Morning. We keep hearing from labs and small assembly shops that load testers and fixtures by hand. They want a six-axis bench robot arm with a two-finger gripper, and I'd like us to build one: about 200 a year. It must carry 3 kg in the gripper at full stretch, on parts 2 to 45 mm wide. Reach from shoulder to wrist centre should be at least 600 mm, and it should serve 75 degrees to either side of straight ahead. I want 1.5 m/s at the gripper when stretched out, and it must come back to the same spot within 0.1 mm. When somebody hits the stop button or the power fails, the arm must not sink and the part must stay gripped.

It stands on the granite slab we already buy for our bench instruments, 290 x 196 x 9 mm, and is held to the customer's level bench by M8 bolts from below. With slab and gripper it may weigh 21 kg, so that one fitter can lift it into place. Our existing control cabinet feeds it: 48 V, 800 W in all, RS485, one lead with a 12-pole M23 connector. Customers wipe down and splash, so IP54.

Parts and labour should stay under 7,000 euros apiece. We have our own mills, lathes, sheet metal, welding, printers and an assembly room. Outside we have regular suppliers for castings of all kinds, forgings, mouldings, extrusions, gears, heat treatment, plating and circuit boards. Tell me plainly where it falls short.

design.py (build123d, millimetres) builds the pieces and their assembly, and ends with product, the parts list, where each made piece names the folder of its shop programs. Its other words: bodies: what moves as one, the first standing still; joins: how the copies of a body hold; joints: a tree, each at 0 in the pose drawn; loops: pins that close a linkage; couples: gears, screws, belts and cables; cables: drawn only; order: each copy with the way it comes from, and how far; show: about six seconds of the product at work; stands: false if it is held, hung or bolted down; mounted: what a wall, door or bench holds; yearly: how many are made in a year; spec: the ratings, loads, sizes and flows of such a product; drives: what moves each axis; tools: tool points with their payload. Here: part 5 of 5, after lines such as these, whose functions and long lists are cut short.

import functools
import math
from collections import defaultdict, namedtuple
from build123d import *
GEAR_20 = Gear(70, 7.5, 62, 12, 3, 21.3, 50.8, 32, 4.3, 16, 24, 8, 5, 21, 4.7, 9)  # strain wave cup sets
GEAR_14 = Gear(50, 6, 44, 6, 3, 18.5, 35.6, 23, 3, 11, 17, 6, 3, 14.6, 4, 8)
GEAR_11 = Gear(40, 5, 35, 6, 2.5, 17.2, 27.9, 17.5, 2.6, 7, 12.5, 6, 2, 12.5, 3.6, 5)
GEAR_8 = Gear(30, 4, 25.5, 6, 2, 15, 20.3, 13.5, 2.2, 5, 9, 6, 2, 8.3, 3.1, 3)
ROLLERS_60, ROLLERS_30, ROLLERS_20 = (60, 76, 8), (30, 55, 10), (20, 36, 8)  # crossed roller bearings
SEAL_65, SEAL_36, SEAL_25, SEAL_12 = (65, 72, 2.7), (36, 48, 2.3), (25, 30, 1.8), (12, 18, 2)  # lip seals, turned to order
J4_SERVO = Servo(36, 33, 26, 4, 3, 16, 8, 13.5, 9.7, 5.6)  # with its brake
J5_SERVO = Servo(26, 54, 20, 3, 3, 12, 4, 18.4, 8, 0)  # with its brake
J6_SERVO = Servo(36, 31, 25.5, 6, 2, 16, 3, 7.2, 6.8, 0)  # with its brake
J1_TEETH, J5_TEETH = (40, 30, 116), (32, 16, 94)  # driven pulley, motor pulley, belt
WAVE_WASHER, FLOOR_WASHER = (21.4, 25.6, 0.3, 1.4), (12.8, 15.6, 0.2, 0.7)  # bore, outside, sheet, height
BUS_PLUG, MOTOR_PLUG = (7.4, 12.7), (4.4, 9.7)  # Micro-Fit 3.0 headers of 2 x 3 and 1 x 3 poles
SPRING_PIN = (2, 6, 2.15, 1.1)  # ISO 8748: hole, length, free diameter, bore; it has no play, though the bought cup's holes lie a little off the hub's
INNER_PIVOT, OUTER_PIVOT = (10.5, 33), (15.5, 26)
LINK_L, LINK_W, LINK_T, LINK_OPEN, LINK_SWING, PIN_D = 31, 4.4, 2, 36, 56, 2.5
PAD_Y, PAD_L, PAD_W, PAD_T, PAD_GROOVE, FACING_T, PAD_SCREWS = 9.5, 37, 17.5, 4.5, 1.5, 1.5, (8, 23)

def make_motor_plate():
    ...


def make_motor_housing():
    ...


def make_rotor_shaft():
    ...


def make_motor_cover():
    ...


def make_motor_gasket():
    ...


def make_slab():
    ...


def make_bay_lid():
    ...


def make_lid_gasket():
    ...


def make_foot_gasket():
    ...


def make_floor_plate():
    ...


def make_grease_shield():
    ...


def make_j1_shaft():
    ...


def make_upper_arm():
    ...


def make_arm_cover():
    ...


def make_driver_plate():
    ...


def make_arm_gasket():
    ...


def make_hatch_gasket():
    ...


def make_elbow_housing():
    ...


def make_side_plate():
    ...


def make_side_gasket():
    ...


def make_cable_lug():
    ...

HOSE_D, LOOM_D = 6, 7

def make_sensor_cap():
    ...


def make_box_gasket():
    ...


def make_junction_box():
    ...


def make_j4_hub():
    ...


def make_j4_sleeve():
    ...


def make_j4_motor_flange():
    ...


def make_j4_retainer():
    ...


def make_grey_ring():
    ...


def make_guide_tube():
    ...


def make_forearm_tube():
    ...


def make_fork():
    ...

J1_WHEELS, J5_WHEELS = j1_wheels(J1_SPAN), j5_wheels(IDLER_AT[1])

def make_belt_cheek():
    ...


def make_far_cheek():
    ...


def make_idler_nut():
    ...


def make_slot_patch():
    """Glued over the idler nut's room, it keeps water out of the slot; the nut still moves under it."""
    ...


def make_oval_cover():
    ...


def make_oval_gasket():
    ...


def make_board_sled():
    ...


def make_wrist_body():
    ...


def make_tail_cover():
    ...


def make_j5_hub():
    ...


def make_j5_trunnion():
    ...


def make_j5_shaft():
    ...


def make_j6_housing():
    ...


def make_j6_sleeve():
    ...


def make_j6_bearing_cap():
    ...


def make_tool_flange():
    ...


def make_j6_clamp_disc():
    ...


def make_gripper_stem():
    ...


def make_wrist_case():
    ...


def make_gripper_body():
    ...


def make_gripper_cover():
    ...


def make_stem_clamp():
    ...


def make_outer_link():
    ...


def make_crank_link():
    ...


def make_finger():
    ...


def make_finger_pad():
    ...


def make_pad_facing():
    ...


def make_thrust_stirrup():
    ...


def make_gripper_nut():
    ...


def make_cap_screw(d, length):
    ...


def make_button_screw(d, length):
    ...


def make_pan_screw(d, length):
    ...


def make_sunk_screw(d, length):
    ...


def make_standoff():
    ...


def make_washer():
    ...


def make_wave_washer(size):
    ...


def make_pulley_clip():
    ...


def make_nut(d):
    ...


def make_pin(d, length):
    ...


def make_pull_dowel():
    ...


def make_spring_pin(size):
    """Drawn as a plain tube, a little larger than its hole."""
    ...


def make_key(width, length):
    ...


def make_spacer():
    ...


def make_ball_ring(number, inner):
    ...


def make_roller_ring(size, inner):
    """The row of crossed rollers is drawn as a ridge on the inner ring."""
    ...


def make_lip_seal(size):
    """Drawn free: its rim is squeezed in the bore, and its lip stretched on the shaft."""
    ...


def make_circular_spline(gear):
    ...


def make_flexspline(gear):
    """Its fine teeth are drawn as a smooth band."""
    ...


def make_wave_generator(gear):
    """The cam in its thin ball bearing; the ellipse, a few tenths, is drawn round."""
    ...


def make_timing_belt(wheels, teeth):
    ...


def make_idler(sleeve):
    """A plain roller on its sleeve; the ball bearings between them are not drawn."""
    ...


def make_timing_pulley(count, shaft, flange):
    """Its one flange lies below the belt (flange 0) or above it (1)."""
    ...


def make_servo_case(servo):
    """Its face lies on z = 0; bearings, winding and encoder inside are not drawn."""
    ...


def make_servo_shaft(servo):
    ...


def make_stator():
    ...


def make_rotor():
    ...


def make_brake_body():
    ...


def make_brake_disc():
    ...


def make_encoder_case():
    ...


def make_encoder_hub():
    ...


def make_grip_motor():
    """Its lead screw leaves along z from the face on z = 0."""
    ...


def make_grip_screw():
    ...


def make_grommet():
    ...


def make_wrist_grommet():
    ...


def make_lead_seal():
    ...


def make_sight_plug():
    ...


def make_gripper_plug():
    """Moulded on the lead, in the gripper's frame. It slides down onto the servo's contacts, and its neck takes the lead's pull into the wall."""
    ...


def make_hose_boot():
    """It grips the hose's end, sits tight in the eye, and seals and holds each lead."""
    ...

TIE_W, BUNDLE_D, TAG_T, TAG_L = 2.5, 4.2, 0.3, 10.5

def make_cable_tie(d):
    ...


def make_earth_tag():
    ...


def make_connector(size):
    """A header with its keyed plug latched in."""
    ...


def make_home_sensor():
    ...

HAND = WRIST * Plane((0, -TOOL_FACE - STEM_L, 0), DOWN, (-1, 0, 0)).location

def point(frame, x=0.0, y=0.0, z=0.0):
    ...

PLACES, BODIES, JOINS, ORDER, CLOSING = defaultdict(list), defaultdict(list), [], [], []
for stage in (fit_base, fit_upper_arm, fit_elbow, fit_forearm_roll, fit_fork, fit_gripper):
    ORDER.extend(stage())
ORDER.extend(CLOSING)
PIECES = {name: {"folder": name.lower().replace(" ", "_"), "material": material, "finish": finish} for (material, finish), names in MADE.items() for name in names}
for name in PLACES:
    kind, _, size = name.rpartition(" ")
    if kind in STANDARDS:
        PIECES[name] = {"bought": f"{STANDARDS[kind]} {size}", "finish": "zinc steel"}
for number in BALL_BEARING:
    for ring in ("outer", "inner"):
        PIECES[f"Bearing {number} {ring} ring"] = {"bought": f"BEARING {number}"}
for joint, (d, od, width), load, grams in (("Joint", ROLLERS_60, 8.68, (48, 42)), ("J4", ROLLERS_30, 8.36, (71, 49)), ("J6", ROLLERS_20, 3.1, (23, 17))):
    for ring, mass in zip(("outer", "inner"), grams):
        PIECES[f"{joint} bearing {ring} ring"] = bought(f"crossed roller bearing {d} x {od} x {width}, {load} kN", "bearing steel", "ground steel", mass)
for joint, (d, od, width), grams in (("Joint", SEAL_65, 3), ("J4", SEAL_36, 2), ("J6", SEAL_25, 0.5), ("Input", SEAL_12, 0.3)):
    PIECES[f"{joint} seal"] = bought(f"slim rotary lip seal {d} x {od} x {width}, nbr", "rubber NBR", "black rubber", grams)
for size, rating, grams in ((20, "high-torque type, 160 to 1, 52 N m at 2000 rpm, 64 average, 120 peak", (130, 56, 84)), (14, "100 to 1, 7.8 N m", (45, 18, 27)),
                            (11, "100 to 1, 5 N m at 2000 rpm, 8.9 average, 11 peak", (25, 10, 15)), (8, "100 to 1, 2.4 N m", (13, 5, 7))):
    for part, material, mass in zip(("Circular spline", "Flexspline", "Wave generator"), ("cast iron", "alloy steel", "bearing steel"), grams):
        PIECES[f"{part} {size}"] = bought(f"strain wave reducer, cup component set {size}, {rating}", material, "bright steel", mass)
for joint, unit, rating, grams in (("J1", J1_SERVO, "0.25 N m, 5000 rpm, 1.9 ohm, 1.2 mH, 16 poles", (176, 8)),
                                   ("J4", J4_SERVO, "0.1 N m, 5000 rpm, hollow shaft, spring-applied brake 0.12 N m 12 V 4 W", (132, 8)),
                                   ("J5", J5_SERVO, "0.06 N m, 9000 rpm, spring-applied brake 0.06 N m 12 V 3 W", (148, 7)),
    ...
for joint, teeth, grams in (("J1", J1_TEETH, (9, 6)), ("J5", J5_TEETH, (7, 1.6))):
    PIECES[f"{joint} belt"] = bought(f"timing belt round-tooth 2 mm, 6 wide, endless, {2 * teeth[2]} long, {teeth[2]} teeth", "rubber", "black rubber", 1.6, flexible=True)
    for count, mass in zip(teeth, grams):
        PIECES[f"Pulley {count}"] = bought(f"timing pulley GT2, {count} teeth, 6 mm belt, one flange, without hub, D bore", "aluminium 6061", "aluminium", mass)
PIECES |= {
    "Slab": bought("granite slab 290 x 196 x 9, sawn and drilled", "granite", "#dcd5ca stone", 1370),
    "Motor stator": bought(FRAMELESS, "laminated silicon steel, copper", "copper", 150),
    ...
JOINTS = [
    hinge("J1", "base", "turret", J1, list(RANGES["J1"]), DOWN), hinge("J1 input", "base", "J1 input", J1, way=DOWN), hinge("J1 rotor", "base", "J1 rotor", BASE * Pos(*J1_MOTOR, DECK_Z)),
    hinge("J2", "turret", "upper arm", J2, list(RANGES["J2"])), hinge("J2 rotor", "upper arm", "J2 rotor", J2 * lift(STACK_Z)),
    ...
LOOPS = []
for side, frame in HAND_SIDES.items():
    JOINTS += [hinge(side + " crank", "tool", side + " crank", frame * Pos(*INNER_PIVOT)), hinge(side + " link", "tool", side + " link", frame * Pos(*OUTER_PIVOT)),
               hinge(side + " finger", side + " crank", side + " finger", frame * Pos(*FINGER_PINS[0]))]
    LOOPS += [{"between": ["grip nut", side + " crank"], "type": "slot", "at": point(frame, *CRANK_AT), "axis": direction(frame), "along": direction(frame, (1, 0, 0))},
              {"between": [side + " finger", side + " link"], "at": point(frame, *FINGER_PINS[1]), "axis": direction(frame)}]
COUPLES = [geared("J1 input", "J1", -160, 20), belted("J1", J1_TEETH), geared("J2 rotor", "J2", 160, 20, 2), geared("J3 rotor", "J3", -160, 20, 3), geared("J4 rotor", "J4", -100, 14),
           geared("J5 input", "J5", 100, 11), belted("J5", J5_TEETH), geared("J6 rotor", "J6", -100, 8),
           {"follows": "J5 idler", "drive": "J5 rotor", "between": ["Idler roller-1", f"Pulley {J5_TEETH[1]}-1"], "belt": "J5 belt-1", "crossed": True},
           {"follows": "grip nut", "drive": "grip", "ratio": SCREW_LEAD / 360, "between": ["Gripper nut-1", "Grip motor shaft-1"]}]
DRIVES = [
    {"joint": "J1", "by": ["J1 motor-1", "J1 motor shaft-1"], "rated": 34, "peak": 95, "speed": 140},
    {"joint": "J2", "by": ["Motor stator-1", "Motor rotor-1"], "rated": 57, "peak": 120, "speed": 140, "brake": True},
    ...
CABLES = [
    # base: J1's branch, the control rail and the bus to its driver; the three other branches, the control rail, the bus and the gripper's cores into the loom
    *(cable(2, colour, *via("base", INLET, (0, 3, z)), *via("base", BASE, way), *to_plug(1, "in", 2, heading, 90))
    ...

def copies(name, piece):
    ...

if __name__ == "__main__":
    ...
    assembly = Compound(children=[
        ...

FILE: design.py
        *copies("Earth tag", make_earth_tag()),  # Earth tag
        *copies("Bus connector", make_connector(BUS_PLUG)),  # Bus connector
        *copies("Motor connector", make_connector(MOTOR_PLUG)),  # Motor connector
        *copies("Lid gasket", make_lid_gasket()),  # Lid gasket
        *copies("Bay lid", make_bay_lid()),  # Bay lid
        *copies("J1 shaft", make_j1_shaft()),  # J1 shaft
        *copies("Wave generator 20", make_wave_generator(GEAR_20)),  # Wave generator 20
        *copies("Grease shield", make_grease_shield()),  # Grease shield
        *copies("Input seal", make_lip_seal(SEAL_12)),  # Input seal
        *copies("Pulley 40", make_timing_pulley(J1_TEETH[0], 10, flange=1)),  # Pulley 40
        *copies("J1 belt", make_timing_belt(J1_WHEELS, J1_TEETH[2])),  # J1 belt
        *copies("Floor plate", make_floor_plate()),  # Floor plate
        *copies("Floor washer", make_wave_washer(FLOOR_WASHER)),  # Floor washer
        *copies("Sight plug", make_sight_plug()),  # Sight plug
        *copies("Foot gasket", make_foot_gasket()),  # Foot gasket
        *copies("Slab", make_slab()),  # Slab
        *copies("Upper arm", make_upper_arm()),  # Upper arm
        *copies("Driver plate", make_driver_plate()),  # Driver plate
        *copies("Rotor shaft", make_rotor_shaft()),  # Rotor shaft
        *copies("Motor rotor", make_rotor()),  # Motor rotor
        *copies("Motor housing", make_motor_housing()),  # Motor housing
        *copies("Motor stator", make_stator()),  # Motor stator
        *copies("Motor plate", make_motor_plate()),  # Motor plate
        *copies("Bearing 6801 outer ring", make_ball_ring(6801, inner=False)),  # Bearing 6801 outer ring
        *copies("Bearing 6801 inner ring", make_ball_ring(6801, inner=True)),  # Bearing 6801 inner ring
        *copies("Brake", make_brake_body()),  # Brake
        *copies("Brake disc", make_brake_disc()),  # Brake disc
        *copies("Encoder", make_encoder_case()),  # Encoder
        *copies("Encoder hub", make_encoder_hub()),  # Encoder hub
        *copies("Grommet", make_grommet()),  # Grommet
        *copies("Motor cover", make_motor_cover()),  # Motor cover
        *copies("Motor gasket", make_motor_gasket()),  # Motor gasket
        *copies("Arm cover", make_arm_cover()),  # Arm cover
        *copies("Arm gasket", make_arm_gasket()),  # Arm gasket
        *copies("Hatch gasket", make_hatch_gasket()),  # Hatch gasket
        *copies("Elbow housing", make_elbow_housing()),  # Elbow housing
        *copies("Side plate", make_side_plate()),  # Side plate
        *copies("Cable lug", make_cable_lug()),  # Cable lug
        *copies("Junction box", make_junction_box()),  # Junction box
        *copies("Side gasket", make_side_gasket()),  # Side gasket
        *copies("Box gasket", make_box_gasket()),  # Box gasket
        *copies("Standoff", make_standoff()),  # Standoff
        *copies("Hose boot", make_hose_boot()),  # Hose boot
        *copies("Hose tie", make_cable_tie(HOSE_D)),  # Hose tie
        *copies("J4 motor", make_servo_case(J4_SERVO)),  # J4 motor
        *copies("J4 motor shaft", make_servo_shaft(J4_SERVO)),  # J4 motor shaft
        *copies("J4 motor flange", make_j4_motor_flange()),  # J4 motor flange
        *copies("J4 sleeve", make_j4_sleeve()),  # J4 sleeve
        *copies("Wave generator 14", make_wave_generator(GEAR_14)),  # Wave generator 14
        *copies("J4 hub", make_j4_hub()),  # J4 hub
        *copies("Flexspline 14", make_flexspline(GEAR_14)),  # Flexspline 14
        *copies("Guide tube", make_guide_tube()),  # Guide tube
        *copies("J4 bearing outer ring", make_roller_ring(ROLLERS_30, inner=False)),  # J4 bearing outer ring
        *copies("J4 bearing inner ring", make_roller_ring(ROLLERS_30, inner=True)),  # J4 bearing inner ring
        *copies("Circular spline 14", make_circular_spline(GEAR_14)),  # Circular spline 14
        *copies("J4 retainer", make_j4_retainer()),  # J4 retainer
        *copies("J4 seal", make_lip_seal(SEAL_36)),  # J4 seal
        *copies("Grey ring", make_grey_ring()),  # Grey ring
        *copies("Forearm tube", make_forearm_tube()),  # Forearm tube
        *copies("Home sensor", make_home_sensor()),  # Home sensor
        *copies("Sensor cap", make_sensor_cap()),  # Sensor cap
        *copies("Fork", make_fork()),  # Fork
        *copies("J5 motor", make_servo_case(J5_SERVO)),  # J5 motor
        *copies("J5 motor shaft", make_servo_shaft(J5_SERVO)),  # J5 motor shaft
        *copies("Pulley 16", make_timing_pulley(J5_TEETH[1], J5_SERVO.shaft, flange=0)),  # Pulley 16
        *copies("Far cheek", make_far_cheek()),  # Far cheek
        *copies("J5 hub", make_j5_hub()),  # J5 hub
        *copies("Flexspline 11", make_flexspline(GEAR_11)),  # Flexspline 11
        *copies("Spring pin", make_spring_pin(SPRING_PIN)),  # Spring pin
        *copies("J5 trunnion", make_j5_trunnion()),  # J5 trunnion
        *copies("J5 shaft", make_j5_shaft()),  # J5 shaft
        *copies("Bearing 685 outer ring", make_ball_ring(685, inner=False)),  # Bearing 685 outer ring
        *copies("Bearing 685 inner ring", make_ball_ring(685, inner=True)),  # Bearing 685 inner ring
        *copies("Wave generator 11", make_wave_generator(GEAR_11)),  # Wave generator 11
        *copies("Wrist body", make_wrist_body()),  # Wrist body
        *copies("J6 housing", make_j6_housing()),  # J6 housing
        *copies("J6 sleeve", make_j6_sleeve()),  # J6 sleeve
        *copies("J6 motor", make_servo_case(J6_SERVO)),  # J6 motor
        *copies("J6 motor shaft", make_servo_shaft(J6_SERVO)),  # J6 motor shaft
        *copies("Wave generator 8", make_wave_generator(GEAR_8)),  # Wave generator 8
        *copies("Circular spline 8", make_circular_spline(GEAR_8)),  # Circular spline 8
        *copies("J6 bearing cap", make_j6_bearing_cap()),  # J6 bearing cap
        *copies("J6 bearing outer ring", make_roller_ring(ROLLERS_20, inner=False)),  # J6 bearing outer ring
        *copies("J6 bearing inner ring", make_roller_ring(ROLLERS_20, inner=True)),  # J6 bearing inner ring
        *copies("J6 seal", make_lip_seal(SEAL_25)),  # J6 seal
        *copies("Tool flange", make_tool_flange()),  # Tool flange
        *copies("J6 clamp disc", make_j6_clamp_disc()),  # J6 clamp disc
        *copies("Flexspline 8", make_flexspline(GEAR_8)),  # Flexspline 8
        *copies("Bearing 6804 outer ring", make_ball_ring(6804, inner=False)),  # Bearing 6804 outer ring
        *copies("Bearing 6804 inner ring", make_ball_ring(6804, inner=True)),  # Bearing 6804 inner ring
        *copies("Circular spline 11", make_circular_spline(GEAR_11)),  # Circular spline 11
        *copies("Tail cover", make_tail_cover()),  # Tail cover
        *copies("Wrist case", make_wrist_case()),  # Wrist case
        *copies("Wrist grommet", make_wrist_grommet()),  # Wrist grommet
        *copies("Lead seal", make_lead_seal()),  # Lead seal
        *copies("Lead tie", make_cable_tie(BUNDLE_D)),  # Lead tie
        *copies("Belt cheek", make_belt_cheek()),  # Belt cheek
        *copies("Bearing 6803 outer ring", make_ball_ring(6803, inner=False)),  # Bearing 6803 outer ring
        *copies("Bearing 6803 inner ring", make_ball_ring(6803, inner=True)),  # Bearing 6803 inner ring
        *copies("Wave washer", make_wave_washer(WAVE_WASHER)),  # Wave washer
        *copies("Idler nut", make_idler_nut()),  # Idler nut
        *copies("Slot patch", make_slot_patch()),  # Slot patch
        *copies("Idler sleeve", make_idler(sleeve=True)),  # Idler sleeve
        *copies("Idler roller", make_idler(sleeve=False)),  # Idler roller
        *copies("Pulley 32", make_timing_pulley(J5_TEETH[0], GEAR_11.shaft, flange=1)),  # Pulley 32
        *copies("J5 belt", make_timing_belt(J5_WHEELS, J5_TEETH[2])),  # J5 belt
        *copies("Pulley clip", make_pulley_clip()),  # Pulley clip
        *copies("Oval cover", make_oval_cover()),  # Oval cover
        *copies("Oval gasket", make_oval_gasket()),  # Oval gasket
        *copies("Board sled", make_board_sled()),  # Board sled
        *copies("Grip motor", make_grip_motor()),  # Grip motor
        *copies("Grip motor shaft", make_grip_screw()),  # Grip motor shaft
        *copies("Gripper nut", make_gripper_nut()),  # Gripper nut
        *copies("Thrust stirrup", make_thrust_stirrup()),  # Thrust stirrup
        *copies("Finger", make_finger()),  # Finger
        *copies("Finger pad", make_finger_pad()),  # Finger pad
        *copies("Pad facing", make_pad_facing()),  # Pad facing
        *copies("Crank link", make_crank_link()),  # Crank link
        *copies("Outer link", make_outer_link()),  # Outer link
        *copies("Gripper body", make_gripper_body()),  # Gripper body
        *copies("Gripper cover", make_gripper_cover()),  # Gripper cover
        *copies("Gripper plug", make_gripper_plug()),  # Gripper plug
        *copies("Stem clamp", make_stem_clamp()),  # Stem clamp
        *copies("Gripper stem", make_gripper_stem()),  # Gripper stem
        *copies("Button screw M2.5x16", make_button_screw(2.5, 16)),  # Button screw M2.5x16
        *copies("Button screw M2.5x5", make_button_screw(2.5, 5)),  # Button screw M2.5x5
        *copies("Button screw M2.5x6", make_button_screw(2.5, 6)),  # Button screw M2.5x6
        *copies("Button screw M2.5x8", make_button_screw(2.5, 8)),  # Button screw M2.5x8
        *copies("Button screw M3x10", make_button_screw(3, 10)),  # Button screw M3x10
        *copies("Button screw M3x14", make_button_screw(3, 14)),  # Button screw M3x14
        *copies("Button screw M3x16", make_button_screw(3, 16)),  # Button screw M3x16
        *copies("Button screw M3x8", make_button_screw(3, 8)),  # Button screw M3x8
        *copies("Cap screw M2.5x10", make_cap_screw(2.5, 10)),  # Cap screw M2.5x10
        *copies("Cap screw M2.5x16", make_cap_screw(2.5, 16)),  # Cap screw M2.5x16
        *copies("Cap screw M2.5x6", make_cap_screw(2.5, 6)),  # Cap screw M2.5x6
        *copies("Cap screw M2.5x8", make_cap_screw(2.5, 8)),  # Cap screw M2.5x8
        *copies("Cap screw M2x10", make_cap_screw(2, 10)),  # Cap screw M2x10
        *copies("Cap screw M2x6", make_cap_screw(2, 6)),  # Cap screw M2x6
        *copies("Cap screw M2x8", make_cap_screw(2, 8)),  # Cap screw M2x8
        *copies("Cap screw M3x12", make_cap_screw(3, 12)),  # Cap screw M3x12
        *copies("Cap screw M3x16", make_cap_screw(3, 16)),  # Cap screw M3x16
        *copies("Cap screw M3x20", make_cap_screw(3, 20)),  # Cap screw M3x20
        *copies("Cap screw M3x8", make_cap_screw(3, 8)),  # Cap screw M3x8
        *copies("Cap screw M4x10", make_cap_screw(4, 10)),  # Cap screw M4x10
        *copies("Cap screw M4x65", make_cap_screw(4, 65)),  # Cap screw M4x65
        *copies("Cap screw M5x10", make_cap_screw(5, 10)),  # Cap screw M5x10
        *copies("Dowel 2x6", make_pin(2, 6)),  # Dowel 2x6
        *copies("Dowel 3x10", make_pin(3, 10)),  # Dowel 3x10
        *copies("Dowel 3x8", make_pin(3, 8)),  # Dowel 3x8
        *copies("Pull dowel", make_pull_dowel()),  # Pull dowel
        *copies("Key 2x8", make_key(2, 8)),  # Key 2x8
        *copies("Key 3x10", make_key(3, 10)),  # Key 3x10
        *copies("Nut M2.5", make_nut(2.5)),  # Nut M2.5
        *copies("Nut M3", make_nut(3)),  # Nut M3
        *copies("Pan screw M2.5x10", make_pan_screw(2.5, 10)),  # Pan screw M2.5x10
        *copies("Pan screw M2.5x6", make_pan_screw(2.5, 6)),  # Pan screw M2.5x6
        *copies("Pan screw M2.5x8", make_pan_screw(2.5, 8)),  # Pan screw M2.5x8
        *copies("Pan screw M2x4", make_pan_screw(2, 4)),  # Pan screw M2x4
        *copies("Pan screw M2x5", make_pan_screw(2, 5)),  # Pan screw M2x5
        *copies("Pan screw M2x6", make_pan_screw(2, 6)),  # Pan screw M2x6
        *copies("Pan screw M2x8", make_pan_screw(2, 8)),  # Pan screw M2x8
        *copies("Pin 2.5x10", make_pin(PIN_D, 10)),  # Pin 2.5x10
        *copies("Pin 2.5x16", make_pin(PIN_D, 16)),  # Pin 2.5x16
        *copies("Spacer", make_spacer()),  # Spacer
        *copies("Sunk screw M3x12", make_sunk_screw(3, 12)),  # Sunk screw M3x12
        *copies("Sunk screw M3x8", make_sunk_screw(3, 8)),  # Sunk screw M3x8
        *copies("Sunk screw M6x20", make_sunk_screw(6, 20)),  # Sunk screw M6x20
        *copies("Tapping screw 2.2x6.5", make_pan_screw(2.2, 6.5)),  # Tapping screw 2.2x6.5
        *copies("Washer M3", make_washer()),  # Washer M3
    ])

product = {
    "name": "Six-axis industrial robot arm with gripper",
    "yearly": 200,
    "pieces": PIECES,
    "bodies": dict(BODIES),
    "joins": JOINS,
    "joints": JOINTS,
    "loops": LOOPS,
    "couples": COUPLES,
    # Stretched out with 3 kg amid the shut pads, J2 bears 55 N m, and J4 or J5 6.2. Rated is what the motor gives without end through gearing of 60 %, within the gear's average torque.
    # The brakes hold 88 N m at J2 and J3, 12 at J4 and J5, and 5 at J6. J1's driver shorts its winding, which brakes with 50 to 80 N m at first: the loaded arm stops from full speed in about 10 degrees.
    # If it overruns all the same, the dog crushes a soft aluminium buffer, which takes the 15 J and is then renewed.
    # The gripper's servo shuts the fingers at little torque, and then presses for a moment with 0.215 N m. The lead screw pulls 575 N, locks itself, and holds with the servo off;
    # each finger presses with 50 N (shut) to 70 N (open), twice what 3 kg needs at a friction of 0.6. The crank links then bear 190 MPa, the nut 160, and its flanks 12.
    "drives": DRIVES,
    "tools": [{"on": "Gripper body-1", "at": point(HAND, 0, INNER_PIVOT[1] + LINK_L + PAD_Y + PAD_L / 2), "payload_kg": 3}],
    # Rails, from the cabinet through the keyed 12-pole inlet: four 48 V motor branches (J1; J2; J3; J4 with J5), each a pair of PTFE cores of 0.5 mm2 (11 A) behind its own
    # slow fuse of 8 A; a 48 V control rail, fused at 4 A; the RS485 pair; and earth, to its own screw in the base. At rated torque and full speed a branch carries 6 A at most.
    # Control rail and bus run from driver to driver, "in" to "out". The cores of a lead are drawn as one cable
    # From the control rail alone each driver makes 12 V 1 A (gates, aux plug), 5 V 0.3 A (encoder, logic) and 3.3 V; from its branch it gives its motor 6 A, or 12 A for a second.
    # Driver 1, in the base: J1 motor and encoder; its aux plug feeds the gripper's servo (12 V, 0.4 A) through the loom, the wrist hose and the black lead, which brings it the bus too and ends in a plug.
    # Drivers 2 and 3, in the upper arm: stator, encoder and brake (12 V 0.55 A, switched at the aux plug) of J2 and of J3, each through one hybrid lead and a gland.
    # Driver 4, in the elbow housing, fed by the elbow loom: J4 motor, encoder and brake (0.33 A); the home sensor on its aux plug too, through the short hose.
    # Driver 5, in the forearm tube, fed through the guide tube: J5 motor, encoder and brake (0.25 A).
    # The J6 motor has its own driver, which feeds its brake too, on the control rail from driver 3's "out" plug through the wrist hose: red +48 V, yellow 0 V, blue the RS485 pair.
    # Stop button, relay, contactor, braking resistor and controller are in the cabinet, which is not part of the arm. The button opens the control rail and the branches apart:
    # gates and brake coils lose their supply whatever the motors feed back, all five brakes close, and driver 1, whose jumper JP1 is closed, shorts J1's winding.
    # To free a person, the control rail alone is switched on, and a brake released.
    "cables": CABLES,
    "order": ORDER,
    "show": [
        {"move": {"J2": -48, "J3": 14, "J5": 8, "grip": 1200}, "seconds": 4},
        {"move": {"grip": 2800}, "seconds": 5.2},
        {"move": {"J1": 40, "J2": -20, "J3": 30, "J4": 50, "J5": 50, "J6": 60}, "seconds": 1.2},
        {"move": {"J1": 90, "J2": -48, "J3": 14, "J4": 0, "J5": 8, "J6": 90}, "seconds": 1.2},
        {"move": {"grip": 1200}, "seconds": 5.2},
        {"move": {"J1": 0, "J2": 0, "J3": 0, "J5": 0, "J6": 0, "grip": 0}, "seconds": 4},
    ],
    "stands": False,
    "mounted": ["Slab-1"],
    "spec": {"grams": 18500, "volts": 48, "watts": 800, "ip": 54, "mates": [["Base-1", "M8"]]},
}
